Subject: Palletizing robot for our packing cells

Hello,

We build end-of-line packing cells for feed mills, bakeries and bottlers, and sell them as standard cells from our catalogue. We now want our own four-axis palletizing robot arm. It stands on the floor, takes cartons, crates and sacks off a conveyor and stacks them on pallets. We expect to build 300 a year.

Gripper and load together weigh 25 kg. The reach is 1,760 mm from the base's turning axis to the gripper's. The load must stay level at all times, also during an emergency stop. The base has to swing through at least 300 degrees, at 120 degrees a second or faster. The gripper needs at least one full turn, at 200 degrees a second. Placing should repeat within 0.5 mm.

Our plinths have M16 anchors on 300 x 310 mm. Our grippers have a 50 mm centring spigot, twelve M6 screws on a 106 mm circle, and one 6 mm dowel 38 mm from the centre. They need a 6 mm air line at the wrist. Drives and controls sit in our own cabinet, on 380 V three-phase.

The arm is hoisted in whole, so please stay under 300 kg. Parked upright with the forearm level, it must stay below 1,650 mm to clear an overhead conveyor.

The cells are dusty and get hosed down, so we need IP65. The robot works behind guards, to ISO 10218-1. If a main axis overruns at full speed and load, it must be stopped mechanically without breaking a main part. Our fitters must be able to change the cables with the robot bolted down.

We have a machine shop with gear cutting and cylindrical grinding, sheet-metal work, welding, painting and assembly. Foundries, forges, moulders, heat treaters and electronics firms supply us.

Regards,
Head of Engineering

## Design

**Reach and a level load**

1. **Two equal links of 728 mm.** The shoulder (J2) lies 175 mm out from the base axis (J1) and 505 mm up. The gripper axis (J4) lies 135 mm beyond the wrist pivot. With J2 at its limit of 85° and the elbow (J3) at 80°, the reach is 175 + 728 sin 85° + 728 cos 5° + 135 = 1,760 mm. Equal links let both levelling rods be one casting.

2. **Rods keep the flange level.** The alternative is a powered wrist pitch. A unit of J4's size adds 4.7 + 3.4 = 8.1 kg at the wrist, or 58 N m at the elbow. Without a rod, the elbow also bears the 135 mm overhang, 39 × 9.81 × 0.135 = 52 N m. It would need about 340 + 58 + 52 = 450 N m, less some 20 for the missing rod, and is rated at 412. It could also tilt the load if the axes brake unevenly in an emergency stop. Two parallelograms in series, joined by a rocker at the elbow, do the work without control.

3. **Pins placed for the range.** The rear pins lie 225 mm behind and 115 mm above shoulder and elbow. This centres the dead points on J2 = 27°, near the middle of its range from -35° to 85°. The lever is still 118 mm at the worse end. The front pins lie 135 mm forward and 190 mm up. With the forearm 35° above level, their lever is 78 mm. Load and wrist then put 39 × 9.81 × 0.135 / 0.078 = 0.66 kN into the upper rod.

**Torque at full stretch**

4. **Servo motors with cycloidal reducers on all axes.** The link masses below are estimates.

| Axis | Needed | Rated / peak | Speed |
|---|---|---|---|
| J1 | inertia about 180 kg m² | 980 / 2,450 N m | 138°/s |
| J2 | about 1,000 N m | 1,180 / 3,060 N m | 148°/s |
| J3 | about 340 N m | 412 / 1,029 N m | 127°/s |
| J4 | 42 N m | 165 / 412 N m | 222°/s |

   - J1: load and wrist give 39 × 1.76² = 121 kg m², the rest about 60. Rated torque gives 980 / 180 = 5.4 rad/s², so full speed takes 0.44 s. Weight and load tilt the reducer's bearings with about 1,300 N m, of an allowed 2,450. That leaves 1,150 for J2's acceleration and braking. Its peak torque would add some 2,060, so the controller must limit it.
   - J2: load and wrist, 39 kg at 1.45 m, give 555 N m. The forearm's 24 kg at about 0.93 m gives 219, and the other 68 kg at about 0.35 m gives 233. No balancer is needed.
   - J3: 39 kg at 0.728 m gives 279 N m. Forearm and rod add about 60.
   - J4: a 600 × 400 mm carton of 25 kg has 1.1 kg m². Reaching 3.9 rad/s in 0.1 s takes 42 N m.

5. **The elbow motor rides on the forearm.** On the turret it would spare J2 about 106 N m (14.8 kg of motor and reducer at 0.728 m). J2 doesn't need that, and the drive would need another crank and rod with their pivots.

6. **J1 has a hollow centre.** A motor on the axis would force the harness outside, round a 330° swing. The motor therefore stands 100 mm aside and drives through 22 and 78 teeth of module 2. A steel sleeve of 42 mm bore carries all ten lines up the middle. Each tooth is thinned by 0.1 mm, so the mesh has 0.2 mm of play: 0.2 / 78 / 36.75 × 1,760 = 0.12 mm at the gripper.

**Stopping an overrun**

7. **Stop pins that fold.** J1 at top speed holds ½ × 180 × 2.41² = 520 J, and the rotors bring it to about 640 J. A rigid stop that gives 2 mm would see 320 kN on average. A soft S355 pin that folds by 20 mm sees 32 kN. Six such pins, with tapered necks and polyurethane bushes, guard J1, J2, J3 and the forearm's tilt. Each is held by one set screw and changed after a blow.

**Castings, pivots and seals**

8. **Sand castings for the links.** Volumes of 300 a year suit patterns better than permanent dies, and cores give hollow links with room for cables.
   - Base and rod bracket are grey iron: stiff, low down, where weight does little harm.
   - Lower arm, rocker and rods are ductile iron, as these slender links take the stops' blows in tension and bending. So is the turret, for J2's stops.
   - Forearm and wrist are A356-T6, because their weight loads both J2 and J3. The J3 reducer's M6 screws go 19 mm into the aluminium, three diameters.

9. **Taper roller bearings at the pivots.** They run in pairs, and a shim under each cap sets the preload, so the linkage has no play.

10. **Cables that twist.** In the base the harness makes one loop, about a metre long. At 360° of twist a metre, 165° needs 0.46 m. Braided hoses cross J2 and J3, clamped at both ends. Glands, holders and clips open or are slit, so the harness comes out through the rear lid and covers. Gaskets, O-rings, lip seals and glands keep water out.

**Making**

- Castings: mostly 1.5° draft and 3 mm of machining stock; each rod eye is bored from its cap's side.
- Motor adapter and caps: turned from 6061-T6; zero block milled.
- Pivot pins, wrist shaft and rocker axle: 42CrMo4, turned, with ground journals.
- Tool flange, washers and spacers: turned C45.
- J1 gears: 16MnCr5, hobbed and case-hardened, bores ground, flanks left unground.
- Cable sleeve and stop pins: turned S355.
- Stop arc, lid, covers and harness clamp: laser-cut steel. Saddles and index tab: cut and bent stainless. Conduit: sawn steel tube.
- Gaskets: NBR sheet. Sole liner: acetal. Encoder battery board: FR4.
- Bought: motors, reducers, bearings, seals, glands, sockets, air fittings, screws.

**Assembly and service**

1. Bolt the J1 reducer with its centre gear under the turret, lower both on the base and screw up from below. Close the sole.
2. Fit the J1 motor, J2 reducer, shoulder stops, J2 motor and rod bracket.
3. Hang the lower arm, then the forearm, built up with its reducer, stops and motor.
4. Fit the rocker, the wrist, both rods and the J4 motor.
5. Draw in the harness, close the lid and covers, grease, and set each axis to its zero marks.

For hoisting, the arm is folded to J2 20° and J3 -70° and hangs from two eye bolts, an M16 on the shoulder and an M12 on the deck behind it. The shoulder's bolt carries nearly everything. An M12 there would be rated for 340 kg in a straight pull, but at a slant for 240 kg, less than the arm weighs. The M16 is rated for 500 kg at a slant. Its pad is 40 mm wide, for a collar of 35 mm, and high enough to keep the longer thread clear of the reducer's seat.

**Check against the brief**

| Target | Verdict |
|---|---|
| 25 kg | Met by rated torque at full reach; J2 uses about 85 % |
| 1,760 mm reach | Met, but only at the J2 and J3 limits, with the flange about 440 mm above the floor |
| Level load | Met by the linkage: links and rods are all 728 mm, with equal pin offsets at both ends |
| Base 300°, 120°/s | Met: 330°, 138°/s |
| Gripper one turn, 200°/s | Met: ±360°, 222°/s |
| Repeat within 0.5 mm | To be tested; J1's mesh takes 0.12 mm |
| Plinth, gripper, air line, 380 V | Met: M16 holes on 300 × 310 mm; 50 mm recess, twelve M6 on 106 mm, 6 mm dowel hole at 38 mm; 6 mm air outlet; 380 V motors |
| Under 300 kg | Met by estimate, about 260 kg; to be weighed |
| Under 1,650 mm parked | Met: 505 + 728 + 190 + 33 = 1,456 mm |
| IP65 | To be tested |
| ISO 10218-1 | To be assessed with the cabinet |
| Overrun without breakage | To be tested; J2's rear stop socket comes to an estimated 215 MPa, and its iron yields at 250. The loads on J1's and the rocker's bearings and on the base's grey-iron stop socket must be worked out first |
| Cables changed in place | Met by layout; to be tried |
| 300 a year | Not shown yet: the processes suit it, but machine and assembly hours must be worked out for six robots a week |

Trade-offs I accept:

- The turret's ductile iron costs more to pour than grey. The J2 rear stop's socket comes to an estimated 215 MPa, and grey iron, which breaks at 250, is too brittle for a blow that near its strength. The turret's EN-GJS-400-15 yields at 250 MPa and breaks at 400.
- The controller must hold the forearm between 35° above and 90° below level, so J3's full range isn't free at every J2 angle.
- The reducers' screw patterns must be checked against the supplier's drawings before patterns are cut.
- Unground gear flanks will be louder.

Still open: a J2 overrun can tilt J1's bearings beyond their rating, and a forearm overrun may harm the rocker's. Before release, both loads must be compared with the makers' limits for a single shock. If they are over, the stop pins need softer necks or the bearings a larger size. Both sets of bearings are also checked after an overrun. The stress in the base's stop socket must be worked out too: if it comes near grey iron's strength, the base needs ductile iron like the turret's.

design.py (build123d, millimetres) builds the pieces and their assembly, and ends with product, the parts list, where each made piece names the folder of its shop programs. Its other words: bodies: what moves as one, the first standing still; joins: how the copies of a body hold; joints: a tree, each at 0 in the pose drawn; loops: pins that close a linkage; couples: gears, screws, belts and cables; cables: drawn only; order: each copy with the way it comes from, and how far; show: about six seconds of the product at work; stands: false if it is held, hung or bolted down; mounted: what a wall, door or bench holds; yearly: how many are made in a year; spec: the ratings, loads, sizes and flows of such a product; drives: what moves each axis; tools: tool points with their payload; unit: two parts of one bought reducer or screw; tolerances: datums, sizes and fits that matter, by piece. Part 1 of 5:

FILE: design.py
"""The arm points to -x, the motors to -y (the near side)."""

import math
from bisect import bisect
from collections import namedtuple
from functools import cache
from itertools import accumulate
from typing import NamedTuple

from build123d import *


def sizes(**named):
    return namedtuple("Sizes", named)(**named)


# ---- Axes and links ----
J2_OUT, J2_HIGH = 175, 505
LINK = 728  # lower arm, forearm and both rods, pivot to pivot
WRIST_OUT = 135
REAR_PIN = sizes(forward=-225, up=115)  # from the elbow, and from the shoulder
FRONT_PIN = sizes(forward=WRIST_OUT, up=190)  # from the elbow, and from the wrist pivot

# ---- Shop standards ----
DRAFT, STOCK = 1.5, 3  # castings
LEAD = 0.5  # lead-in chamfer
SLIP, RACE_FIT = 0.1, sizes(centre=0.03, wrist=0.015)  # off a pilot, and under a pressed bearing ring
PRESS = sizes(iron=0.06, aluminium=0.04)  # on a pressed shank, by its hub
PITCH = {3: 0.5, 4: 0.7, 5: 0.8, 6: 1, 8: 1.25, 10: 1.5, 12: 1.75, 16: 1.5}  # M16 is the air inlet's fine thread
TAP_DRILL = {3: 2.5, 4: 3.3, 5: 4.2, 6: 5, 8: 6.8, 10: 8.5, 12: 10.2, 16: 14.5}
CLEARANCE = {3: 3.4, 4: 4.5, 5: 5.5, 6: 6.6, 8: 9, 10: 11, 12: 13.5, 16: 18}
COUNTERBORE = {4: 8, 5: 10, 6: 11, 8: 15, 10: 18, 12: 20, 16: 34}
SOCKET_HEAD = {3: (5.5, 2.5), 4: (7, 3), 5: (8.5, 4), 6: (10, 5), 8: (13, 6), 10: (16, 8), 12: (18, 10)}  # ISO 4762: head, key
DRILL_POINT = 140
CORD, GROOVE = 2, sizes(deep=1.5, wide=2.8)  # O-rings
RING_LEAD = sizes(long=2, angle=20)  # ISO 3601-2 lead-in for a radial O-ring
GASKET = sizes(cut=3, fitted=2.4)
TICK = 0.6  # depth of the engraved zero marks

# ---- AC servo motors with brake and absolute encoder: the flange is at z = 0, the shaft points to +z, the sockets stand on the +y side ----
# Power, then encoder: thread, place across the side, behind the flange and over the axis, and the turn of the angled plug from the flange.
Socket = namedtuple("Socket", "thread across behind high turn")
LARGE_PLUG, SMALL_PLUG = 23, 12
BIG_SERVO = sizes(
    side=130, length=200, flange=14, end_plate=0, cap=sizes(diameter=116, length=8), lid=98, rear_edge=3, flutes=None,
    spigot=sizes(diameter=110, length=6), bolts=sizes(thread=8, circle=145),
    shaft=sizes(diameter=22, end=55, shoulder=10, thread=8), key=sizes(wide=6, high=13.5),  # DIN 6885 key
    sockets=(Socket(LARGE_PLUG, -23, 160, 65, 0), Socket(SMALL_PLUG, 2, 184, 65, 0)),
)
ELBOW_SERVO = BIG_SERVO._replace(length=136, end_plate=12, cap=sizes(diameter=72, length=56), lid=50, rear_edge=0, flutes=sizes(apart=30, wide=8, deep=3),
                                 sockets=(Socket(LARGE_PLUG, 0, 70, 65, 0), Socket(SMALL_PLUG, 0, 152, 50, -90)))
WRIST_SERVO = sizes(
    side=80, length=136, flange=8, end_plate=0, cap=sizes(diameter=78, length=10), lid=0, rear_edge=0, flutes=sizes(apart=36, wide=3, deep=1.5),
    spigot=sizes(diameter=70, length=5), bolts=sizes(thread=5, circle=90),
    shaft=sizes(diameter=16, end=30, shoulder=6, thread=5), key=sizes(wide=5, high=10),  # DIN 6885 key
    sockets=(Socket(SMALL_PLUG, 12, 42, 40, -45), Socket(SMALL_PLUG, -18, 126, 40, 0)),
)
SEAM = sizes(wide=1, deep=0.6)  # where the end shields meet the housing

# ---- Two-stage cycloidal reducers: the case's mounting face is at z = 0, the output points to +z ----
# Each has the outside diameter, ratio and ratings of its RV size, and screws that hold its emergency stop by friction;
# its other sizes are rounded and made regular
J1_GEAR = sizes(
    ratio=36.75, spigot=sizes(diameter=199, length=16), flange=sizes(diameter=250, thick=44, grip=18), nose=44,
    carrier=sizes(diameter=176, face=51, bore=71), case_bolts=sizes(thread=10, circle=226, count=14), dowel=sizes(diameter=10, radius=50),
    output_bolts=sizes(thread=12, circle=144, angles=(-22, 0, 22)), crank=sizes(radius=60, journal=20), sun=70,  # inside
)
J2_GEAR = sizes(
    ratio=121, spigot=sizes(diameter=180, length=36), flange=sizes(diameter=221, thick=22, grip=22), nose=34,
    carrier=sizes(diameter=150, face=42, bore=30), case_bolts=sizes(thread=10, circle=201, count=16), dowel=sizes(diameter=10, radius=34),
    output_bolts=sizes(thread=12, circle=122, angles=(-33, -11, 11, 33)), crank=sizes(radius=47, journal=22), sun=26,  # inside
)
J3_GEAR = sizes(
    ratio=141, spigot=sizes(diameter=130, length=30), flange=sizes(diameter=159, thick=16, grip=16), nose=25,
    carrier=sizes(diameter=106, face=31, bore=22), case_bolts=sizes(thread=6, circle=145, count=16), dowel=sizes(diameter=8, radius=25),
    output_bolts=sizes(thread=10, circle=82, angles=(-27, 0, 27)), crank=sizes(radius=33, journal=15), sun=20,  # inside
)
J4_GEAR = sizes(
    ratio=81, spigot=sizes(diameter=116, length=14), flange=sizes(diameter=145, thick=22, grip=22), nose=34,
    carrier=sizes(diameter=94, face=40, bore=18), case_bolts=sizes(thread=6, circle=131, count=16), dowel=sizes(diameter=6, radius=35),
    output_bolts=sizes(thread=8, circle=70, angles=(-24, 24)), crank=sizes(radius=29, journal=13), sun=18,  # inside
)
CRANKS, PLANET = 3, sizes(gap=2, wide=8)
PILOT = 4  # each carrier but J1's sits this deep in its link
DOWEL_PLAY = 2  # the pilot centres a carrier, and its dowel only clocks it, in a radial slot that is so much longer than wide

# ---- Pivots: two tapered roller bearings, face to face, between a lip seal and a cap ----
# The bearing's abutments are its catalogue's: the widest shoulder at the cone's small end, the narrowest bore at the cup, and the room for the cage.
ROD_PIVOT = sizes(
    bearing=sizes(bore=20, outside=42, wide=15, cup=12), abutment=sizes(shoulder=25, bore=36, cage=2),  # 32004 X
    seal=sizes(shaft=28, outside=38, wide=5), cap=sizes(diameter=64, thick=6, thread=4, circle=53, screws=6),
)
ROCKER_PIVOT = sizes(
    bearing=sizes(bore=30, outside=55, wide=17, cup=13), abutment=sizes(shoulder=35, bore=48, cage=3),  # 32006 X
    seal=sizes(shaft=40, outside=50, wide=5), cap=sizes(diameter=78, thick=6, thread=4, circle=67, screws=6),
)
END_WASHER, PRY_GROOVE = sizes(diameter=28, thick=7), sizes(deep=2, high=1.5)  # the groove under a cap's rim takes a screwdriver
WRIST_SEAL, WRIST_SEAL_AT, WRIST_SEAL_LIP, WRIST_SHOULDER = sizes(shaft=28, outside=42, wide=5), 41.5, 38, 47
SHAFT_COLLAR, SHAFT_GROOVE = sizes(diameter=34, thick=2.5), sizes(diameter=26, wide=9)  # of the wrist's shaft
LIP, SPACER, CAP_SPIGOT, PIN_SHANK, PIN_SCREW = 2, 6, 6.5, 30, 8
SHIM = 0.5  # under each cap, picked at assembly to set the preload; the wrist's two also bring its rod pin into the upper rod's plane
PIVOT_GAP, PIN_BOSS = 4, 38

# ---- End stops: a pin of ductile steel under a polyurethane bush, held in a bored socket by a set screw ----
# An overrun folds the pin's tapered neck, which takes up the energy at a force that the castings bear. Pin and bush are then changed.
# J1 and J2, at top speed and full reach with 25 kg and no help from the brakes, fold their pins by up to 20 and 15 mm.
# The small pins stand J3's peak torque. At its top speed the short one folds by up to 10 mm, the long one by up to 14.
STOP_GROOVE, STOP_SCREW, SHOULDER_SCREW, NECK_BLEND = sizes(deep=1, wide=9), sizes(thread=8, long=20), sizes(thread=8, long=12), 2
BIG_BUSH, SMALL_BUSH = sizes(bore=20, outside=25, long=28), sizes(bore=12, outside=22, long=14)
BIG_PIN = sizes(shank=36, seated=50, root=27, taper=28, proud=58, bush=BIG_BUSH)  # the neck tapers from its root to the bush's bore
SHOULDER_PIN = sizes(shank=32, seated=32, root=22, taper=18, proud=48, bush=BIG_BUSH._replace(bore=18, long=22))
SHORT_PIN = sizes(shank=32, seated=46, root=16, taper=14, proud=35, bush=SMALL_BUSH)
LONG_PIN = SHORT_PIN._replace(taper=28, proud=58)
J1_STOP = sizes(radius=162, boss=40, under=152)  # under: where its boss ends in the box
J2_STOP = sizes(radius=128, sunk=8, pocket=36)  # the neck folds inside the pocket
# The forearm's three: J3's meets the lower arm's lugs. The other two keep the upper parallelogram from folding, whatever J2 does:
# one meets the upper rod's eye as the forearm rises, and one a web of the wrist as it falls.
J3_STOP = sizes(radius=106, angle=19, boss=31, face=62, sunk=12, lock=(90, 44))  # lock: the set screw's way, and how far the wall lies
RISE_STOP = sizes(angle=-2, boss=28, face=49, sunk=6, lock=(-90, 56))  # on the circle of the rocker's front pin
FALL_STOP = sizes(back=100, boss=26, face=42, sunk=14, lock=(-90, 39))  # from the wrist pivot
TIP_POCKET = sizes(long=30, high=44)  # in the far side, between the fall stop's boss and the barrel

# ---- Base ----
FOOT = sizes(long=360, wide=370, thick=22, corner=27)
ANCHORS = sizes(x=300, y=310)
BASE_PARTING, BASE_TOP = 18, 212
BASE_DECK, BASE_WALL = 186, 12
CONE = sizes(foot=162, top=129)  # radii
RIB, RIB_ANGLES = sizes(thick=10, reach=204, high=118), (60, 120, 150, 210, 240, 300)
BOX = sizes(rear=215, wide=228, high=206)
ZERO_BLOCK, ZERO_BLOCK_AT = sizes(long=28, wide=24, high=32), sizes(x=-148, y=18)
AIR_INLET_AT = sizes(x=174, y=-68)
J1_MARK = 12  # beside the middle plane, on the zero block and under the turret's lug
GALLERY, J1_DRAIN = sizes(diameter=70, deep=15), sizes(angle=79, high=196, radius=133, thread=10)  # old grease leaves under the reducer
SOLE_COVER, SOLE_RECESS = sizes(diameter=338, thick=2, circle=322, opening=300), 9
SOLE_LINER = 1.5  # the harness's loop slides on it

# ---- Connector box and harness ----
BOX_MOUTH, BOX_MIDDLE = sizes(wide=166, high=126), 112
LID = sizes(wide=208, high=170, thick=6)
POWER_SOCKET = sizes(at=-63, long=86, screws=103)  # Han 16 B
SIGNAL_SOCKET = sizes(at=1, long=66, screws=83)  # Han 10 B
SOCKET_WIDTH, SOCKET_INSERT, SOCKET_GASKET = sizes(opening=35, screws=32, flange=43, levers=57), 20, sizes(cut=1, fitted=0.8)  # Han B
EARTH_AT, EARTH_SEAT = (100, -28), 34  # under the deck
HARNESS_CLAMP = sizes(long=96, wide=60, thick=12, posts=76, at=(-31, -12))  # on the lid, and comes out with it
CLAMP_POST, POST_WASHER = sizes(thread=8, across=13, long=110, stud=12, tapped=16), sizes(bore=8.4, outside=16, thick=1.6)
BOARD, BOARD_CORNER, BOARD_AT = sizes(wide=56, long=118, thick=1.6), 4, 49
BOARD_HOLES, STANDOFF = sizes(x=48, y=110), sizes(thread=3, across=5.5, long=8, stud=3, tapped=5.5)
ENCODER_HEADERS, TRUNK_HEADER = ((-12, 46), (12, 46), (-12, 35), (12, 35)), (0, 19)  # on the board, J1 to J4
SCREEN_HEADER = (0, 54)  # for the lead that earths the encoder cables' screens
CELL_HOLDERS, CELL_PEGS = ((-10, -22), (10, -22)), sizes(hole=2.64, x=6, y=23.25)  # Keystone 2460 for an AA cell
SLEEVE = sizes(seat=50, tube=52, bore=42, foot=177, track=195, top=372)  # pressed in from below
SLEEVE_SEAL, HARNESS_SEAL = sizes(shaft=50, outside=65, wide=8), sizes(seat=SLEEVE.bore, flange=48, long=14, over=0.9)
SLEEVE_GLAND = sizes(thread=50, pitch=1.5, screwed=10, across=55, long=18)  # clamps the harness on the sleeve's head
RISERS = ((14, -4, 10), (5, -15, 6), (-14, -4, 10), (-5, -15, 6))  # x, y and diameter of J1's and J2's cables in the sleeve
TRUNK = sizes(y=8, circle=14.4, cables=(9, 6, 7, 6, 6, 4))  # the arm's bundle in the sleeve: five lines round the earth wire
# From the sleeve's gland the harness hangs down and goes once round the base's room to its clamp, in a greased braided sleeve on the sole's liner.
# Its cables are made for robots, for a twist of 360 degrees a metre: J1 needs 0.46 m of the metre that is free.
TWIST_LOOP = sizes(corners=((55, -20), (100, 90), (20, 120), (-115, 75), (-80, -105), (20, -115)), high=28, drop=95, rise=45, bend=55, sleeve=42)
# Across J2 and J3 the harness runs in a braided hose. Each end is clamped with its cables, in a screwed gland or a holder.
HOSE = sizes(diameter=25, bend=80, socket=8)
GLAND = sizes(seat=40, spigot=3, flange=54, thick=5, screws=42, thread=4, body=32, long=19, bend=36)
HOLDER = sizes(ring=34, high=18, foot=6)  # on a saddle's screws and foot
J2_SPAN = sizes(lean=399, front=-14, high=455, out=288, bend=38)  # from the sleeve past the rod bracket's holder, round into the arm's hub
CLIP = sizes(ring=19, wide=12, reach=17, thick=2, thread=5)  # P-clips at elbow and wrist

# ---- Turret ----
TURRET_FOOT, TURRET_DECK = 257, 357
DISC = sizes(edge=125, edge_top=298, dome=104, dome_top=338)
J1_MOTOR_OUT = 100
MODULE, PINION_TEETH, WHEEL_TEETH, BACKLASH = 2, 22, 78, 0.1
# The teeth are hobbed and case-hardened, and run at 7 m/s in grease. Their flanks stay unground
GEAR_FACE, WHEEL_BOLTS = sizes(bottom=304, top=324), sizes(thread=5, circle=84, screws=6)
WHEEL_BORE, WHEEL_RECESS, WHEEL_WEB = 70, 120, 14
GEAR_ROOM = sizes(radius=88, roof=329, hub=50, hub_face=327)
CENTRE_BEARING, CENTRE_SEAT = sizes(bore=65, outside=85, wide=10), sizes(shoulder=80, play=0.3)  # a 6813 at each end of the centre gear
# The J1 motor stands on a thin flange over its pinion's drum. Under it a pocketed tray joins two webbed ears, which take the transport brace.
MOTOR_PAD = sizes(half=67, thick=15, corner=14, drum=52)
TRAY, TRAY_POCKET = sizes(bottom=279, top=299, reach=155), sizes(inner=32, outer=65, rim=7, floor=287)
TRAY_EARS, EAR_WEB = sizes(apart=150, high=287, radius=13, reach=161, thread=10), sizes(thick=10, root=70, top=326)
J1_LUG = sizes(nose=170, tip=40, root=76, thick=17, rib=12)  # tip, root: its widths
HOUSING = sizes(radius=111, reducer=58, neck=90, motor=-75)  # reducer, motor: their faces
HOUSING_FLATS = sizes(half=68, floor=-30)
PEDESTAL = ((-96, 282), (-112, 282), (-166, 328), (-240, 432), (-175, 505), (-104, 450), (-91, 353), (-56, 353), (-56, 320))
PEDESTAL_POCKET = ((-116, 336), (-146, 340), (-172, 386), (-118, 386))
GUSSET, GUSSET_NEAR = ((-120, 325), (-120, 445), (-86, 445), (-66, 360, 45), (-20, 360), (-20, 325)), 30  # from the shoulder down to the deck
J2_STOPS, J2_LUG = (253, 1), sizes(radius=29, flare=18, near=12, edge=7)  # round each stop pin's socket
J2_BRACES = (0, 35)  # the slope of each lug's loaded flank: the pedestal backs the front one, a brace the rear one
J2_PORTS = sizes(radius=81, level=38, drain=-50)  # the level plug's height over the axis, and the drain's face
LIFTING_PAD = sizes(wide=40, near=9, high=128)
SHOULDER_EYE, DECK_EYE = sizes(thread=16, pitch=2, deep=28, at=(12, 0)), sizes(thread=12, deep=21, at=(97, 18))  # DIN 580; the shoulder's carries nearly everything
BRACKET_FOOT = sizes(front=-8, rear=108, near=42, far=112, thick=20)
BRACKET_HEAD, BRACKET_POST = 32, sizes(foot=110, near=44, thick=18)  # the post widens from its head to its foot
BRACKET_RIB = sizes(thick=14, top=560)  # behind the post

# ---- Lower arm: x up the arm, y to the rear, z away from the motors ----
ARM_PARTING = 123
ARM_WALL = 9
ARM_ROWS = [  # x, half width, near face, far face
    (-97, 97, 104, 166), (12, 97, 104, 181), (95, 85, 106, 196), (175, 67, 110, 203), (300, 60, 110, 204), (450, 58, 110, 197),
    (560, 61, 106, 176), (610, 67, 102, 156), (LINK - 72, 75, 93, 139), (LINK - 13, 81, 89, 132), (LINK + 82, 82, 89, 132),
]
ARM_PANEL = sizes(start=190, end=524, half=33, floor=118)  # sunk into the near face
ARM_FOOT, ARM_HEAD = sizes(near=96, floor=120, far=173), sizes(near=73, floor=95, far=134)  # floor: of the screws' room
STOP_ARC, ARC_CORNER, ARC_NOTCH = sizes(inner=114, outer=147, thick=20, start=-72, end=48), sizes(deep=10, angle=6), 2  # the notch is J2's zero mark
ARC_CIRCLE, ARC_SCREWS = 262, (-20, 0, 20)
ARC_DOWELS = sizes(diameter=12, angles=(-46, 28), seat=8)  # they take the stop's blow; the seat runs on past them by this angle
ROD_RELIEF = sizes(flank=82, far=136, arc=3)  # foot and stop arc clear the rear rod while J2's front pin folds
ROCKER_RELIEF = sizes(tilt=94, gap=2)  # the shank's far rear corner clears the rocker's rear bar up to this angle of J2
J3_STOPS, J3_LUG = (23, -155), sizes(wide=24, reach=118)
# Old grease leaves J2 and J3 beyond the reducer: through the carrier's middle into a well, and out between the output screws
J2_OUTLET = sizes(angle=-73, high=112, rim=103, thread=10, well=24)
J3_OUTLET = sizes(angle=44, high=89, rim=80, thread=8, well=20)
HAND_HOLE, HAND_COVER = sizes(long=70, wide=34), sizes(long=104, wide=60, thick=2)
ARM_HAND_HOLE, ARM_OUTLET = sizes(x=340, face=207), sizes(x=584, face=101)  # the harness leaves behind the forearm's hub
ARM_RUN = 146  # the harness's way up the hollow
HUB_COVER, HUB_OPENING = sizes(diameter=176, thick=3, circle=162), 148  # sunk into the foot's far face

# ---- Forearm: x forward, y up, z away from the motors ----
FOREARM_WALL = 7
FOREARM_ROWS = [  # x, half height, near face, far face
    (-88, 88, -35, 45), (12, 87, -35, 45), (110, 77, -35, 45), (210, 66, -35, 45),
    (400, 51, -35, 45), (570, 42, -35, 44), (660, 37, -34, 35), (LINK - 12, 34, -33, 33),
]
ELBOW_HUB = sizes(radius=88, adapter=-39, reducer=46, rim=62)  # the last three are faces
ADAPTER = sizes(disc=12, thick=19, spigot=6, pilot=122, square=132, circle=158)
BARREL = sizes(radius=41, half=36)
FOREARM_HAND_HOLES, FOREARM_HAND_FACE = (322, 540), 49
ACCESSORY_PITCH = 26  # a pair of plugged threads in the near wall, across from each hand hole
CONDUIT, CONDUIT_RUN = sizes(diameter=20, wall=1.5), sizes(start=178, end=588)
CONDUIT_LINE = sizes(high=84, slope=4, z=4)
SADDLES, HUB_SADDLES, HUB_SADDLE_AT = (198, 383, 568), (-46, 42), sizes(over=5, beside=18)
SADDLE, LINER = sizes(thick=2, wide=16, screws=44, long=56), 1.5
WRIST_LINES = 8.2  # the circle on which the three lines to the wrist lie
ELBOW_LOOP = 195  # behind the elbow: slack for the whole range of J3

# ---- Rocker and rods ----
ROD_PLANE = sizes(near=88, far=140)  # faces of the eyes
EYE, ROD_SECTION, ROD_GROOVE = 33, sizes(high=30, wide=38), sizes(wide=11, deep=12)
ROCKER_HUB, ROCKER_BARS, ROCKER_BOSS = sizes(radius=40, near=146), sizes(near=154, far=178, wide=20), 29
ROCKER_STRUT, LIFTING_EYE = 0.55, (8, 165)
AXLE_FLANGE = sizes(diameter=144, thick=10, circle=126, pilot=5)

# ---- Wrist: origin on J4 at the height of the pivot, x to the rear ----
CUP = sizes(outside=73, inside=60, sole=-8, deck=50)
CUP_RIM = ((-80, 46), (-50, 52), (-22, 68), (8, 110), (46, 166), (80, 196))  # y, z
CUP_FLAT = sizes(front=-66, ledge=30)
EAR = sizes(radius=33, inner=39, outer=69)
LUG = 28
WRIST_WEB = sizes(near=50, far=64, rear=124, top=112)  # meets the forearm's fall stop
WRIST_NIPPLE_AT, AIR_OUTLET, WRIST_CLIP_AT = (0, -51), (58, 28), (41, -54)  # a grease gun's coupler passes the motor
WRIST_LOOP = sizes(beside=140, bend=40)  # slack for the whole swing of the wrist
TOOL_FLANGE = sizes(diameter=120, thick=24, circle=106, pilot=50, pilot_depth=6)
INDEX_TAB = sizes(wide=24, thick=2, seat=74, top=19, step=-37, inner=61, tip=-60, notch=3)  # J4's zero is read at its notch
INDEX_SCREWS = (0, 12)  # their heights
J4_DRAIN = sizes(angle=-45, high=7, well=8)  # old grease leaves through the carrier's middle and the flange's rim


# ---- Sketches and solids that several pieces use ----
def polar(radius, angle, about=(0, 0)):
    return about[0] + radius * math.cos(math.radians(angle)), about[1] + radius * math.sin(math.radians(angle))


def circle(diameter, count, start=0):
    return tuple(polar(diameter / 2, start + 360 * k / count) for k in range(count))


def corners(dx, dy):
    return tuple((sx * dx / 2, sy * dy / 2) for sx in (-1, 1) for sy in (-1, 1))


def up(z, x=0, y=0):
    return Plane((x, y, z), (1, 0, 0), (0, 0, 1))


def down(z, x=0, y=0):
    return Plane((x, y, z), (1, 0, 0), (0, 0, -1))


def far(y, x=0, z=0):
    """Looks to +y; its x points forward and its y up."""
    return Plane((x, y, z), (-1, 0, 0), (0, 1, 0))


def near(y, x=0, z=0):
    """Looks to -y; its x points to the rear and its y up."""
    return Plane((x, y, z), (1, 0, 0), (0, -1, 0))


def outward(radius, angle, z):
    """Looks away from the Z axis."""
    return Plane((*polar(radius, angle), z), (0, 0, 1), (*polar(1, angle), 0))


def outline(points, plane=Plane.XY, radius=0):
    """A polygon; a corner's third number, or else radius, rounds it."""
    with BuildSketch(plane) as sketch:
        with BuildLine():
            radii = [p[2] if len(p) > 2 else radius for p in points]
            if any(radii):
                FilletPolyline([p[:2] for p in points], radius=radii, close=True)
            else:
                Polyline([p[:2] for p in points], close=True)
        make_face()
    face = sketch.sketch.face()
    return face if face.normal_at().dot(plane.z_dir) > 0 else -face


def oblong(x0, x1, y0, y1, plane=Plane.XY, radius=0):
    return outline([(x0, y0), (x1, y0), (x1, y1), (x0, y1)], plane, radius)


def sector(inner, outer, start, end):
    """A stretch of a ring, between two angles."""
    with BuildSketch() as sketch:
        with BuildLine():
            for radius in (inner, outer):
                ThreePointArc(*(polar(radius, angle) for angle in (start, (start + end) / 2, end)))
            for angle in (start, end):
                Line(polar(inner, angle), polar(outer, angle))
        make_face()
    return sketch.sketch


def rim(points):
    """A half section with its corners chamfered by their third number."""
    out = []
    for before, corner, after in zip([points[-1], *points], points, [*points[1:], points[0]]):
        at = Vector(corner[:2])
        out += [tuple(at + (Vector(other[:2]) - at).normalized() * corner[2])[:2] for other in (before, after)] if len(corner) > 2 else [corner]
    return out


def turned(points):
    """A half section of (radius, z) points, revolved about Z."""
    with BuildPart() as part:
        revolve(outline(points, Plane.XZ), Axis.Z)
    return part.part


def tube(inside, outside, z0, z1):
    return turned([(inside / 2, z0), (outside / 2, z0), (outside / 2, z1), (inside / 2, z1)])


def boss(radius, z0, z1, edge=0):
    """A cast boss that narrows from z0, on the parting's side, to z1."""
    return turned([(0, z0), (radius + lean(z1 - z0), z0), (radius, z1, edge), (0, z1)])


def spool(radius, z0, z1, parting=0):
    """A cast boss through the parting, with stock on both ends."""
    return turned([(0, z0 - STOCK), (radius - 0.3, z0 - STOCK), (radius - 0.3 + lean(max(z1 - parting, parting - z0)), parting),
                   (radius - 0.3, z1 + STOCK), (0, z1 + STOCK)])


def bore_core(bore, z0, z1, x=0):
    """The core through a spool that is to be bored."""
    return Solid.make_cylinder(bore / 2 - STOCK, z1 - z0 + 2 * STOCK, up(z0 - STOCK, x))


def lean(height):
    return abs(height) * math.tan(math.radians(DRAFT))


def put(shape, *places, mode=Mode.ADD):
    with Locations(*places):
        add(shape, mode=mode)


# ---- Machined features: each lies on a plane that looks out of the metal ----
def point(diameter):
    return diameter / 2 / math.tan(math.radians(DRILL_POINT / 2))


class Flat(NamedTuple):
    """A milled face: all metal over this rounded rectangle goes, up to rise."""

    plane: Plane
    x: tuple
    y: tuple
    rise: float = STOCK + 4
    corner: float = 0

    spots = ((0, 0),)

    def tool(self):
        return Solid.extrude(oblong(*self.x, *self.y, radius=self.corner), (0, 0, self.rise))


class Faced(NamedTuple):
    """A face milled in a circle."""

    plane: Plane
    radius: float
    rise: float = STOCK + 1

    spots = ((0, 0),)

    def tool(self):
        return Solid.make_cylinder(self.radius, self.rise)


class Grooved(NamedTuple):
    """The groove of an O-ring of this bore, in a face."""

    plane: Plane
    bore: float

    spots = ((0, 0),)

    def tool(self):
        return tube(self.bore, self.bore + 2 * GROOVE.wide, -GROOVE.deep, 0)


class Tick(NamedTuple):
    """A zero mark, engraved along the plane's x."""

    plane: Plane
    x: tuple

    spots = ((0, 0),)

    def tool(self):
        start, end = self.x
        return Solid.extrude(outline([(-TICK, 0), (0, -TICK), (TICK, 0)], Plane.YZ.offset(start)), (end - start, 0, 0))


class Seat(NamedTuple):
    """A stepped bore: (diameter, depth) from the mouth inward, with a lead-in."""

    plane: Plane
    steps: tuple
    spots: tuple = ((0, 0),)
    rise: float = 0
    lead: float = LEAD

    def tool(self):
        mouth = self.steps[0][0] / 2
        section = [(0, self.rise), (mouth + self.lead, self.rise)] + [(mouth, -self.lead)] * bool(self.lead)
        section.append((mouth, -self.steps[0][1]))
        for (_, shoulder), (diameter, depth) in zip(self.steps, self.steps[1:]):
            section += [(diameter / 2, -shoulder), (diameter / 2, -depth)]
        return turned([*section, (0, -self.steps[-1][1])])


class RingLead(NamedTuple):
    """The shallow cone that takes an O-ring into a bore."""

    plane: Plane
    diameter: float

    spots = ((0, 0),)

    def tool(self):
        bore, (long, angle) = self.diameter / 2, RING_LEAD
        return turned([(0, 0), (bore + long * math.tan(math.radians(angle)), 0), (bore, -long), (0, -long)])


class Slotted(NamedTuple):
    """A dowel's slot, along the plane's x."""

    plane: Plane
    spots: tuple
    wide: float
    depth: float

    def tool(self):
        with BuildPart() as part:
            with BuildSketch():
                SlotCenterToCenter(DOWEL_PLAY, self.wide)
            extrude(amount=-self.depth)
        return part.part


class Tapped(NamedTuple):
    """Tapped holes, drilled three pitches past the thread, or on to the depth of a port."""

    plane: Plane
    spots: tuple
    thread: int
    depth: float
    port: float = 0
    pitch: float = 0  # where it isn't the one in PITCH

    @property
    def drilled(self):
        return self.port or self.depth + 3 * (self.pitch or PITCH[self.thread])

    def tool(self):
        major, core = self.thread / 2, (self.thread - self.pitch if self.pitch else TAP_DRILL[self.thread]) / 2
        return turned([(0, 1), (major, 1), (major, -self.depth), (core, -self.depth), (core, -self.drilled), (0, -self.drilled - point(2 * core))])


class Drilled(NamedTuple):
    """Plain holes, with a counterbore or spot face (diameter, height) that stands on the plane."""

    plane: Plane
    spots: tuple
    diameter: float
    depth: float
    sunk: tuple = ()
    reamed: bool = False
    through: bool = True
    lead: float = 0

    def tool(self):
        r = self.diameter / 2
        mouth = [(0, self.sunk[1]), (self.sunk[0] / 2, self.sunk[1]), (self.sunk[0] / 2, 0), (r, 0)] if self.sunk else [(0, 1), (r, 1)]
        if self.lead:
            mouth = [(0, 1), (r + self.lead + 1, 1), (r, -self.lead)]
        if self.through:
            return turned([*mouth, (r, -self.depth), (0, -self.depth)])
        pilot = r - 0.1  # a blind reamed hole ends in its drill's hole
        return turned([*mouth, (r, -self.depth), (pilot, -self.depth), (pilot, -self.depth - 1), (0, -self.depth - 1 - point(2 * pilot))])


def cleared(plane, spots, thread, depth, sunk=0):
    return Drilled(plane, spots, CLEARANCE[thread], depth, (COUNTERBORE[thread], sunk) if sunk else ())


def spot_faced(tapped, diameter, stock):
    """The flat seat round each tapped hole in a cast face."""
    return Drilled(tapped.plane, tapped.spots, TAP_DRILL[tapped.thread], 1, (diameter, stock))


def stop_socket(plane, pin, sunk=0, pocket=0):
    """The bore for a stop pin whose neck starts sunk under the plane; a pocket gives the neck more room."""
    return Seat(plane, ((pocket, sunk),) * bool(pocket) + ((pin.shank, sunk + pin.seated),))


def stop_foot(socket):
    """Where the pin stands."""
    return socket.plane.offset(-socket.steps[-1][1]).location


def stop_lock(socket, pin, angle, reach):
    """The thread of the set screw that bears in the pin's groove, from a face that lies reach beside the socket's axis."""
    wall = reach - pin.shank / 2
    return Tapped(Plane(stop_foot(socket) * outward(reach, angle, pin.seated / 2).location), ((0, 0),), STOP_SCREW.thread, wall + 3, wall + 7)


def dowelled(plane, spots, diameter, depth, through=False):
    return Drilled(plane, spots, diameter, depth, reamed=True, through=through, lead=LEAD)


def square_flat(plane, half):
    return Flat(plane, (-half, half), (-half, half), STOCK + 1)


def places(feature, lift=0):
    """Where each of a feature's holes lies, lift above its plane."""
    return [feature.plane.location * Pos(x, y, lift) for x, y in feature.spots]


def machine(*features):
    for feature in features:
        put(feature.tool(), *places(feature), mode=Mode.SUBTRACT)


def motor_spots(servo):
    return circle(servo.bolts.circle, 4, 45)


def case_spots(gear):
    return circle(gear.case_bolts.circle, gear.case_bolts.count, 180 / gear.case_bolts.count)


def output_spots(gear):
    """Three groups, between the crankshafts; the dowel lies in the group on +x."""
    return tuple(polar(gear.output_bolts.circle / 2, 360 * k / CRANKS + a) for k in range(CRANKS) for a in gear.output_bolts.angles)


def push_off_spots(radius):
    """Between the groups of output screws."""
    return circle(2 * radius, CRANKS, 180 / CRANKS)


def dowel_spot(gear):
    return ((gear.dowel.radius, 0),)


def cap_spots(pivot):
    return circle(pivot.cap.circle, pivot.cap.screws, 180 / pivot.cap.screws)


def seal_room(pivot):
    """From the eye's open face to the first bearing."""
    return LIP + pivot.seal.wide + pivot.abutment.cage


def pivot_length(pivot):
    return seal_room(pivot) + 2 * pivot.bearing.wide + SPACER + SHIM + CAP_SPIGOT


def pivot_seat(plane, pivot):
    """Bearings, seal and lip, all bored from the cap's side."""
    length = pivot_length(pivot)
    return Seat(plane, ((pivot.bearing.outside, length - seal_room(pivot)), (pivot.seal.outside, length - LIP), (pivot.seal.shaft + 2, length + LEAD)))


# ---- Lofted links ----
def section(x, half, z0, z1, n, mid, slope):
    """The outline across X at x: widest at height mid, leaning in from there by slope. n: how full it is above and below, 2 for an ellipse."""
    edges = []
    for high, power in zip((z1 - mid, z0 - mid), n):
        inward = min(slope * abs(high), 0.6 * half)
        turns = [k * math.pi / 400 for k in range(401)]
        rise = [abs(math.sin(t)) ** (2 / power) if 0 < k < 400 else 0 for k, t in enumerate(turns)]
        fine = [Vector(x, (half - inward * r) * math.copysign(abs(math.cos(t)) ** (2 / power), math.cos(t)), mid + high * r) for t, r in zip(turns, rise)]
        run = [0, *accumulate((b - a).length for a, b in zip(fine, fine[1:]))]
        spots = [(bisect(run, s := run[-1] * k / 16) - 1, s) for k in range(1, 16)]
        points = [fine[0], *(fine[i] + (fine[i + 1] - fine[i]) * ((s - run[i]) / (run[i + 1] - run[i])) for i, s in spots), fine[-1]]
        ways = [Vector(0, -inward, way * high).normalized() * (run[-1] / 16) for way in (1, -1)]
        edges.append(Edge.make_spline(points, ways, parameters=list(range(17)), scale=False))
    return Wire(edges)


def barrel_end(row, depth, mid):
    """Rows that close an end round a joint's axis."""
    x, half, z0, z1 = row
    shares = [(f, 1 - (1 - f) ** 4 * 1.3) for f in (0.12, 0.2, 0.3, 0.4, 0.5, 0.6, 0.7, 0.8, 0.87, 0.93, 0.97, 0.99, 1)]
    return [(x + depth * (1 - math.sqrt(1 - f * f)), half * f, mid + (z0 - mid) * g, mid + (z1 - mid) * g) for f, g in shares]


def even(rows):
    """Rows at even steps, on curves that pass through the given ones and never overshoot them."""
    steps = [math.hypot(b[0] - a[0], max(abs(v - u) for u, v in zip(a[1:], b[1:]))) for a, b in zip(rows, rows[1:])]
    rates = [[(v - u) / h for u, v in zip(a, b)] for a, b, h in zip(rows, rows[1:], steps)]
    slopes = [rates[0], *([2 * p * q / (p + q) if p * q > 0 else 0 for p, q in zip(a, b)] for a, b in zip(rates, rates[1:])), rates[-1]]
    out, count = [], min(max(round(sum(steps) / 20), 12), 40)
    for i in range(count):
        s, k = i * sum(steps) / (count - 1), 0
        while k < len(steps) - 1 and s > steps[k]:
            s, k = s - steps[k], k + 1
        t, h = s / steps[k], steps[k]
        out.append([(1 + 2 * t) * (1 - t) ** 2 * a + t * (1 - t) ** 2 * h * p + t * t * (3 - 2 * t) * b + t * t * (t - 1) * h * q
                    for a, b, p, q in zip(rows[k], rows[k + 1], slopes[k], slopes[k + 1])])
    return out


def limb(rows, n, mid, start=False, end=False):
    """A smooth solid along X through rows (x, half width, z0, z1), parted at mid. start, end: that end is round."""
    rows = (barrel_end(rows[0], rows[0][1], mid) if start else rows[:1]) + rows[1:-1] + (barrel_end(rows[-1], -rows[-1][1], mid)[::-1] if end else rows[-1:])
    rows = even(rows)
    beside = [(rows[max(k - 1, 0)], rows[min(k + 1, len(rows) - 1)]) for k in range(len(rows))]
    steep = [min(math.hypot(1, (b[1] - a[1]) / (b[0] - a[0])), 4) for a, b in beside]
    return Solid.make_loft([section(*row, n, mid, lean(s)) for row, s in zip(rows, steep)])


# ---- Base ----
BASE_REAR = Plane((BOX.rear, 0, BOX_MIDDLE), (0, 1, 0), (1, 0, 0))


@cache
def base_casting():
    length, width, thick, corner = FOOT
    top = BASE_TOP + STOCK
    with BuildPart() as part:
        plan = oblong(-length / 2, length / 2, -width / 2, width / 2, up(BASE_PARTING), corner)
        extrude(plan, thick - BASE_PARTING, taper=DRAFT)
        fillet(part.edges().group_by(Axis.Z)[-1], 3)
        extrude(-plan, BASE_PARTING + STOCK, taper=DRAFT)
        add(turned([(0, BASE_PARTING), (CONE.foot + 13, BASE_PARTING), (CONE.foot + 13, thick), (CONE.foot, thick, 12), (CONE.top, top), (0, top)]))
        with BuildPart() as box:
            extrude(oblong(20, BOX.rear + 5.5, -BOX.wide / 2, BOX.wide / 2, up(BASE_PARTING), 18), BOX.high - BASE_PARTING, taper=1)
            fillet(box.edges().group_by(Axis.Z)[-1], 8)
        with BuildPart(mode=Mode.PRIVATE) as rib:
            ends = ((thick - 1, RIB.reach, RIB.thick / 2 + 1), (RIB.high, CONE.top + 13, RIB.thick / 2 - 1))
            loft([oblong(CONE.top, reach, -half, half, up(z), 2.5) for z, reach, half in ends])
        put(rib.part, *[Rot(0, 0, angle) for angle in RIB_ANGLES])
        nose, middle = ZERO_BLOCK_AT.x - ZERO_BLOCK.long / 2 - 2, ZERO_BLOCK_AT.y
        shelf = ((top - 56, 6 - CONE.top, 11), (top - 24, nose - 1, 15), (top, nose, 14))  # under the zero block
        loft([oblong(reach, -100, middle - half, middle + half, up(z), 5) for z, reach, half in shelf], ruled=True)
        put(boss(J1_STOP.boss, BOX.high - 2, top), (J1_STOP.radius, 0))
        put(boss(21, BOX.high - 2, top), AIR_INLET_AT)
    return part.part


@cache
def base_core():
    """The room under the cone and in the box, the middle hole and the box's mouth"""
    with BuildPart() as part:
        foot, deck = CONE.foot - BASE_WALL, CONE.top - BASE_WALL + 4
        hub = GALLERY.diameter / 2 + BASE_WALL  # round the sleeve's seal
        add(turned([(0, -STOCK), (foot + 3, -STOCK), (deck, BASE_DECK - 2, 10), (hub + 3, BASE_DECK - 2, 3), (hub - 3, SLEEVE.foot, 3), (24, SLEEVE.foot),
                    (23, BASE_TOP + STOCK), (0, BASE_TOP + STOCK)]))
        with BuildPart() as box:
            extrude(oblong(50, BOX.rear - 18, BASE_WALL - BOX.wide / 2, BOX.wide / 2 - BASE_WALL, up(BASE_PARTING + BASE_WALL), 12),
                    BASE_DECK - 4 - BASE_PARTING - BASE_WALL, taper=DRAFT)
            fillet(box.edges().group_by(Axis.Z)[-1], 6)
        extrude(oblong(-BOX_MOUTH.wide / 2, BOX_MOUTH.wide / 2, -BOX_MOUTH.high / 2, BOX_MOUTH.high / 2, BASE_REAR.offset(-40), 12), 50)
        put(boss(J1_STOP.boss - 3, BASE_DECK, J1_STOP.under, 6), (J1_STOP.radius, 0), mode=Mode.SUBTRACT)  # metal round the stop pin's socket
    return part.part


BASE_SOLE = Flat(down(0), (-FOOT.long / 2, FOOT.long / 2), (-FOOT.wide / 2, FOOT.wide / 2))
BASE_CROWN = Flat(up(BASE_TOP).rotated((0, 0, -90)), (-CONE.top - 2, CONE.top + 2), (ZERO_BLOCK_AT.x - 20, CONE.top + 1))
BASE_AIR_SEAT, BASE_POST = square_flat(up(BASE_TOP, *AIR_INLET_AT), 22), square_flat(up(BASE_TOP, J1_STOP.radius), J1_STOP.boss + 1)
BASE_BACK = Flat(BASE_REAR, (-BOX.wide / 2, BOX.wide / 2), (BASE_PARTING - BOX_MIDDLE - 1, BOX.high - BOX_MIDDLE + 1), 8)
BASE_ANCHORS = cleared(up(FOOT.thick - 2), corners(*ANCHORS), 16, FOOT.thick - 2, 2)  # M16 anchors on 300 x 310
BASE_DOWELS = Drilled(up(FOOT.thick), corners(FOOT.long - 24, ANCHORS.y - 56), 8, FOOT.thick + STOCK, reamed=True)
BASE_FLOOR = BASE_TOP - 6
SLEEVE_SEAL_AT = BASE_FLOOR - GALLERY.deep - SLEEVE_SEAL.wide
BASE_SEAT = Seat(up(BASE_TOP), ((J1_GEAR.carrier.diameter, BASE_TOP - BASE_FLOOR), (GALLERY.diameter, BASE_TOP - BASE_FLOOR + GALLERY.deep),
                                (SLEEVE_SEAL.outside, BASE_TOP - SLEEVE_SEAL_AT), (SLEEVE.seat + 4, BASE_TOP - SLEEVE.foot + 1)))
BASE_DRAIN = Tapped(outward(J1_DRAIN.radius, J1_DRAIN.angle, J1_DRAIN.high), ((0, 0),), J1_DRAIN.thread, 15, J1_DRAIN.radius - GALLERY.diameter / 2 + 2)
BASE_GROOVE = Grooved(up(BASE_FLOOR), 164)  # round all the holes in the deck, against water
BASE_BOLTS = cleared(down(BASE_DECK), output_spots(J1_GEAR), J1_GEAR.output_bolts.thread, BASE_FLOOR - BASE_DECK, 3)
BASE_DOWEL = Slotted(up(BASE_FLOOR), dowel_spot(J1_GEAR), J1_GEAR.dowel.diameter, 12)
BASE_PUSH_OFF = Tapped(up(BASE_TOP + STOCK), push_off_spots(J1_GEAR.output_bolts.circle / 2), 8, BASE_TOP - BASE_DECK + 8)  # to jack the reducer out
BASE_STOP = stop_socket(BASE_POST.plane, BIG_PIN)
BASE_LOCK = stop_lock(BASE_STOP, BIG_PIN, 0, BOX.rear - J1_STOP.radius)  # under the lid's gasket
ZERO_SPOTS = ((-7, 3), (7, 3))
BASE_ZERO = Tapped(up(BASE_TOP, *ZERO_BLOCK_AT), ZERO_SPOTS, 5, 11)
BASE_AIR = Tapped(up(BASE_TOP), (AIR_INLET_AT,), 16, 18, BASE_TOP - BASE_DECK + 6)
BASE_RECESS = Seat(BASE_SOLE.plane, ((SOLE_COVER.diameter + 2, SOLE_RECESS),))
BASE_COVER = Tapped(down(SOLE_RECESS), circle(SOLE_COVER.circle, 12, 15), 5, 9.5)
LID_SPOTS = (*corners(LID.wide - 20, LID.high - 20), *corners(60, LID.high - 20), (10 - LID.wide / 2, 0), (LID.wide / 2 - 10, 0))
BASE_LID = Tapped(BASE_REAR, LID_SPOTS, 5, 11)
BASE_EARTH = Tapped(down(BASE_DECK), (EARTH_AT,), 5, 10)
BASE_EARTH_SEAT = spot_faced(BASE_EARTH, EARTH_SEAT, 5)


def make_base():
    with BuildPart() as part:
        add(base_casting())
        add(base_core(), mode=Mode.SUBTRACT)
        machine(BASE_SOLE, BASE_CROWN, BASE_AIR_SEAT, BASE_POST, BASE_BACK, BASE_SEAT, BASE_RECESS, BASE_AIR)
        machine(BASE_ANCHORS, BASE_DOWELS, BASE_BOLTS, BASE_DOWEL, BASE_PUSH_OFF, BASE_STOP, BASE_LOCK, BASE_ZERO, BASE_LID, BASE_COVER)
        machine(BASE_GROOVE, BASE_DRAIN, BASE_EARTH_SEAT, BASE_EARTH)
    return part.part


# ---- Turret: parted at y = 0 ----
SHOULDER = far(0, -J2_OUT, J2_HIGH)


def motor_pad():
    """Tray, ears, webs, drum and flange of the J1 motor's corner."""
    half, thick, corner, drum = MOTOR_PAD
    ear, front, grow = TRAY_EARS.apart / 2, J1_MOTOR_OUT + half, lean(TRAY.reach)
    with BuildPart() as part:
        extrude(oblong(-ear, ear, TRAY.bottom - grow, TRAY.top + grow, near(0), 6), TRAY.reach, taper=DRAFT)
        fillet(part.edges().group_by(Axis.Y)[0], 3)
        put(boss(TRAY_EARS.radius, 0, TRAY_EARS.reach, 4), *[near(0, x, TRAY_EARS.high).location for x in (-ear, ear)])
        with BuildPart(mode=Mode.SUBTRACT) as pocket:
            plan = oblong(TRAY_POCKET.inner, TRAY_POCKET.outer, TRAY_POCKET.rim - TRAY.reach, -drum, up(TRAY_POCKET.floor), 8)
            extrude(plan, TRAY_EARS.radius + 8, taper=-2 * DRAFT)
            fillet(pocket.edges().group_by(Axis.Z)[0], 3)
            mirror(about=Plane.YZ)
        with BuildPart(mode=Mode.PRIVATE) as web:
            toe, heel = (10 - TRAY_EARS.reach, TRAY_EARS.high + TRAY_EARS.radius - 2), (-EAR_WEB.root + 20, TRAY_EARS.high)
            extrude(outline([(toe[0], heel[1]), heel, (heel[0], EAR_WEB.top), (-EAR_WEB.root, EAR_WEB.top), toe], Plane.YZ), EAR_WEB.thick / 2, both=True)
            fillet(web.edges().filter_by(Plane.YZ), 3)
        put(web.part, (-ear, 0), (ear, 0))
        under = TURRET_DECK - thick
        put(turned([(0, TRAY_POCKET.floor - 1), (drum - 2, TRAY_POCKET.floor - 1), (drum, under - 6, 8), (drum + 8, under + 2), (0, under + 2)]), (0, -J1_MOTOR_OUT))
        with BuildPart():
            extrude(oblong(-front, front, under - lean(front), TURRET_DECK + STOCK + lean(front), near(0)), front, taper=DRAFT)
            plan = [(-half - lean(front), 0), (-half, -front + 0.5, corner), (half, -front + 0.5, corner), (half + lean(front), 0)]
            extrude(outline(plan, up(TURRET_DECK)), 2 * thick, both=True, mode=Mode.INTERSECT)
    return part.part


def shoulder_lug(brace):
    """Round a stop pin's socket, along +x; it flares into the housing. A braced flank runs straight from the round to the housing."""
    radius, flare, near_end, edge = J2_LUG
    root, high = HOUSING.radius + 4, HOUSING.reducer + STOCK

    def plan(z, less=0):
        half = radius + lean(high - z) - less
        heel, nose, knee = root - flare - 12, J2_STOP.radius + half, half * math.tan(math.radians(45 - brace / 2))
        flank = [(heel, half + flare), (root, half, flare), (nose, half, half - 2)]
        loaded = [(heel, knee + (nose - heel) * math.tan(math.radians(brace))), (nose, knee, half - 2)] if brace else flank
        return outline(loaded + [(x, -y, *corner) for x, y, *corner in flank[::-1]], up(z))

    with BuildPart() as part:
        loft([plan(near_end, edge), plan(near_end + edge), plan(high)], ruled=True)
    return part.part


def sole_lug():
    """A low tongue that meets the base's buffer, under a rib."""
    nose, tip, root, thick, rib = J1_LUG
    sole, top, heel = TURRET_FOOT - 2 * STOCK, TURRET_FOOT + thick, 10 - DISC.edge
    with BuildPart() as part:
        extrude(oblong(-nose - 4, heel + 4, sole - 4, top + 1, near(0)), root / 2, both=True, taper=2 * DRAFT)
        extrude(outline([(heel, root / 2), (-nose + 1, tip / 2, 6), (-nose, 0), (-nose + 1, -tip / 2, 6), (heel, -root / 2)], up(sole)), 2 * thick, mode=Mode.INTERSECT)
        knee = PEDESTAL[2]
        extrude(outline([(10 - nose, top - 4), (heel, top - 4), (heel, knee[1]), (knee[0] + 22, knee[1])], near(0)), rib / 2, both=True, taper=15)
    return part.part

@cache
def turret_casting():
    edge, edge_top, dome, dome_top = DISC
    radius, face, neck, motor = HOUSING
    sole, deck = TURRET_FOOT - 2 * STOCK, TURRET_DECK + STOCK
    with BuildPart() as part:
        add(turned([(0, sole), (edge, sole), (edge, edge_top, 10), (dome + 4, edge_top + 8, 8), (dome, dome_top, 16), (0, dome_top + 6)]))
        with BuildPart(mode=Mode.PRIVATE) as housing:
            add(turned([(0, motor - STOCK), (neck, motor - STOCK), (radius - 6, -12, 30), (radius + lean(face), 0), (radius, face + STOCK), (0, face + STOCK)]))
            flat, floor = HOUSING_FLATS
            with BuildPart(mode=Mode.PRIVATE) as notch:
                extrude(oblong(flat + 2, radius + 40, -60, 60, down(floor), 14), floor - motor + 2 * STOCK, taper=-DRAFT)
                fillet(notch.edges().group_by(Axis.Z)[-1], 4)
            put(notch.part, *[Rot(0, 0, 90 * k) for k in range(4)], mode=Mode.SUBTRACT)
            for angle, brace in zip(J2_STOPS, J2_BRACES):
                put(shoulder_lug(brace), Rot(0, 0, 180 - angle))
            top = oblong(-LIFTING_PAD.wide / 2, LIFTING_PAD.wide / 2, neck - 10, LIFTING_PAD.high + STOCK + 1, radius=4)
            extrude(top, face + STOCK, taper=DRAFT)
            extrude(-top, LIFTING_PAD.near, taper=DRAFT)
        put(housing.part, SHOULDER.location)
        pedestal = outline(PEDESTAL, near(0), 9)
        for side, wide in ((pedestal, 50), (-pedestal, face - 6)):
            with BuildPart() as cheek:
                extrude(side, wide, taper=DRAFT)
                fillet(cheek.faces().sort_by(Axis(side.center(), side.normal_at()))[-1].edges(), 6)
        gusset = outline(GUSSET, near(0))
        extrude(gusset, GUSSET_NEAR, taper=DRAFT)
        extrude(-gusset, face - 12, taper=DRAFT)
        extrude(outline(PEDESTAL_POCKET, near(-14), 8), 40, taper=-2 * DRAFT, mode=Mode.SUBTRACT)
        extrude(-outline(PEDESTAL_POCKET, near(14), 8), 40, taper=-2 * DRAFT, mode=Mode.SUBTRACT)
        add(motor_pad())
        add(sole_lug())
        # The rod bracket's pad.
        bx0, bx1, _, by1, _ = BRACKET_FOOT
        extrude(-oblong(bx0 - 18, bx1 + 4, TURRET_DECK - 40, deck + lean(by1), near(0), 8), by1 + 2, taper=DRAFT)
        keel = [(-edge - 5, sole + 1 + lean(edge)), (0, sole + 1), (edge + 5, sole + 1 + lean(edge)), (edge + 5, sole - 1),
                (-edge - 5, sole - 1)]  # draft in the sole's stock
        extrude(outline(keel, Plane.YZ), J1_LUG.nose + 2, both=True, mode=Mode.SUBTRACT)
    return part.part


@cache
def turret_cores():
    """The gear room of J1 with its pinion's well, and the grease room of J2"""
    room, roof, hub, hub_face = GEAR_ROOM
    spigot, length = J1_GEAR.spigot
    sole, deck = TURRET_FOOT - 3 * STOCK, TURRET_DECK + 3 * STOCK
    with BuildPart() as j1:
        add(turned([(0, sole), (spigot / 2 - STOCK, sole), (spigot / 2 - STOCK, TURRET_FOOT + length + 14, 4), (room + 2, TURRET_FOOT + length + 20),
                    (room, roof, 6), (hub + 4, roof), (hub, hub_face), (21, hub_face), (21, deck), (0, deck)]))
        put(turned([(0, GEAR_FACE.bottom - 14), (30, GEAR_FACE.bottom - 14, 6), (32, deck), (0, deck)]), (0, -J1_MOTOR_OUT))
    _, face, _, motor = HOUSING
    spigot, length = J2_GEAR.spigot
    with BuildPart() as j2:
        narrow = BIG_SERVO.spigot.diameter / 2 - STOCK
        put(turned([(0, motor - STOCK), (narrow - 2, motor - STOCK), (narrow, -18, 10), (spigot / 2 - 5, 4, 6),
                    (spigot / 2 - STOCK, face + STOCK), (0, face + STOCK)]), SHOULDER.location)
    return j1.part, j2.part


J1_MOTOR = up(TURRET_DECK, 0, -J1_MOTOR_OUT)
J2_CASE, J2_MOTOR = far(HOUSING.reducer, -J2_OUT, J2_HIGH), near(HOUSING.motor, -J2_OUT, J2_HIGH)
BRACKET_SPOTS = tuple((x, y) for x in (BRACKET_FOOT.front + 12, BRACKET_FOOT.rear - 12) for y in (BRACKET_FOOT.far - 35, BRACKET_FOOT.far - 12))
BRACKET_DOWEL_SPOTS = tuple((x, BRACKET_FOOT.near + 14) for x in (BRACKET_FOOT.front + 22, BRACKET_FOOT.rear - 22))
TURRET_SOLE = Faced(down(TURRET_FOOT), J1_LUG.nose + 3, 2 * STOCK)
TURRET_TOPS = (Flat(up(TURRET_DECK), (-88, 170), (-215, -32.5), 9, 40), Flat(up(TURRET_DECK), (-30, 170), (-70, 160), 9))
TURRET_FAR, TURRET_NEAR = Faced(J2_CASE, J2_STOP.radius + J2_LUG.radius + 3), Faced(J2_MOTOR, HOUSING.neck + 4)
TURRET_PAD = Flat(up(J2_HIGH + LIFTING_PAD.high, -J2_OUT).rotated((0, 0, 90)), (-LIFTING_PAD.near - 2, HOUSING.reducer + STOCK + 2),
                  (-LIFTING_PAD.wide / 2 - 2, LIFTING_PAD.wide / 2 + 2))
TURRET_J1_SEAT = Seat(down(TURRET_FOOT), ((J1_GEAR.spigot.diameter, J1_GEAR.spigot.length + 1),))
TURRET_BEARING = Seat(down(GEAR_ROOM.hub_face), ((CENTRE_BEARING.outside, CENTRE_BEARING.wide + CENTRE_SEAT.play), (CENTRE_SEAT.shoulder, CENTRE_BEARING.wide + 2),
                                                 (SLEEVE.seat, TURRET_DECK - GEAR_ROOM.hub_face + 2 * STOCK)))
TURRET_J1_PILOT = Seat(J1_MOTOR, ((BIG_SERVO.spigot.diameter, BIG_SERVO.spigot.length + 1),))
TURRET_J2_SEAT = Seat(J2_CASE, ((J2_GEAR.spigot.diameter, J2_GEAR.spigot.length + 1),))
TURRET_J2_PILOT = Seat(J2_MOTOR, ((BIG_SERVO.spigot.diameter, BIG_SERVO.spigot.length + 1),))
TURRET_J1_CASE = Tapped(down(TURRET_FOOT), case_spots(J1_GEAR), J1_GEAR.case_bolts.thread, 20)
TURRET_J2_CASE = Tapped(J2_CASE, case_spots(J2_GEAR), J2_GEAR.case_bolts.thread, 21)
TURRET_J1_MOTOR = Tapped(J1_MOTOR, motor_spots(BIG_SERVO), BIG_SERVO.bolts.thread, 18)
TURRET_J2_MOTOR = Tapped(J2_MOTOR, motor_spots(BIG_SERVO), BIG_SERVO.bolts.thread, 18)
TURRET_STOPS = [stop_socket(Plane(J2_CASE.location * Rot(0, 0, 180 - angle) * Pos(J2_STOP.radius, 0)), SHOULDER_PIN, J2_STOP.sunk, J2_STOP.pocket)
                for angle in J2_STOPS]
TURRET_LOCKS = [stop_lock(socket, SHOULDER_PIN, side, J2_LUG.radius + 1) for socket, side in zip(TURRET_STOPS, (90, -90))]
TURRET_BRACKET = Tapped(up(TURRET_DECK), BRACKET_SPOTS, 10, 18)
TURRET_DOWELS = dowelled(up(TURRET_DECK), BRACKET_DOWEL_SPOTS, 8, 11)
TURRET_PUSH_OFF = Tapped(down(TURRET_FOOT - 2 * STOCK), tuple(circle(J1_GEAR.case_bolts.circle, J1_GEAR.case_bolts.count)[k] for k in (1, -5)),
                         8, 55)  # between the case screws, to jack the reducer out
TURRET_J1_PORTS = Tapped(up(TURRET_DECK), ((60, -20), (60, 20)), 6, 10, TURRET_DECK - GEAR_ROOM.roof + 4)  # grease nipple and vent
# J2's motor side: the nipple on top, a vent and level plug at three quarters of the reducer's height, and a drain at the bottom
TURRET_J2_PORTS = Tapped(near(HOUSING_FLATS.floor, -J2_OUT, J2_HIGH), ((0, J2_PORTS.radius), (4 - J2_PORTS.radius, J2_PORTS.level)), 6, 10, 46)
TURRET_J2_DRAIN = Tapped(near(J2_PORTS.drain, -J2_OUT, J2_HIGH), ((0, -J2_PORTS.radius),), 6, 10, 8 - J2_PORTS.drain)
# The robot is lifted by two eye bolts, on the shoulder and on the deck behind it, folded to J2 20 and J3 -70:
# its centre of mass then hangs under the line through them, and the slings rise clear of the arm.
TURRET_EYES = [Tapped(TURRET_PAD.plane, (SHOULDER_EYE.at,), SHOULDER_EYE.thread, SHOULDER_EYE.deep, pitch=SHOULDER_EYE.pitch),
               Tapped(up(TURRET_DECK), (DECK_EYE.at,), DECK_EYE.thread, DECK_EYE.deep)]
TURRET_BRACE = Tapped(near(-TRAY_EARS.reach, 0, TRAY_EARS.high), circle(TRAY_EARS.apart, 2), TRAY_EARS.thread, 18)
TURRET_J1_TICK = Tick(down(TURRET_FOOT, 0, J1_MARK), (-J1_LUG.nose - 2, -J1_LUG.nose + 20))
TURRET_J2_TICK = Tick(TURRET_PAD.plane, (HOUSING.reducer - 20, HOUSING.reducer + STOCK + 2))


def make_turret():
    with BuildPart() as part:
        add(turret_casting())
        add(turret_cores(), mode=Mode.SUBTRACT)
        machine(TURRET_SOLE, *TURRET_TOPS, TURRET_PAD, TURRET_FAR, TURRET_NEAR)
        machine(TURRET_J1_SEAT, TURRET_BEARING, TURRET_J1_PILOT, TURRET_J2_SEAT, TURRET_J2_PILOT)
        machine(TURRET_J1_CASE, TURRET_J2_CASE, TURRET_J1_MOTOR, TURRET_J2_MOTOR, *TURRET_STOPS, *TURRET_LOCKS, TURRET_BRACKET, TURRET_DOWELS)
        machine(TURRET_PUSH_OFF, TURRET_J1_PORTS, TURRET_J2_PORTS, TURRET_J2_DRAIN, *TURRET_EYES, TURRET_BRACE, TURRET_J1_TICK, TURRET_J2_TICK)
    return part.part


# ---- Rod bracket: in the turret's frame, parted across y ----
BRACKET_PIN = (-J2_OUT - REAR_PIN.forward, J2_HIGH + REAR_PIN.up)
HOST_FACE, PIN_RECESS = ROD_PLANE.near - PIVOT_GAP, END_WASHER.diameter + 4
BRACKET_PARTING = BRACKET_POST.near + BRACKET_POST.thick / 2
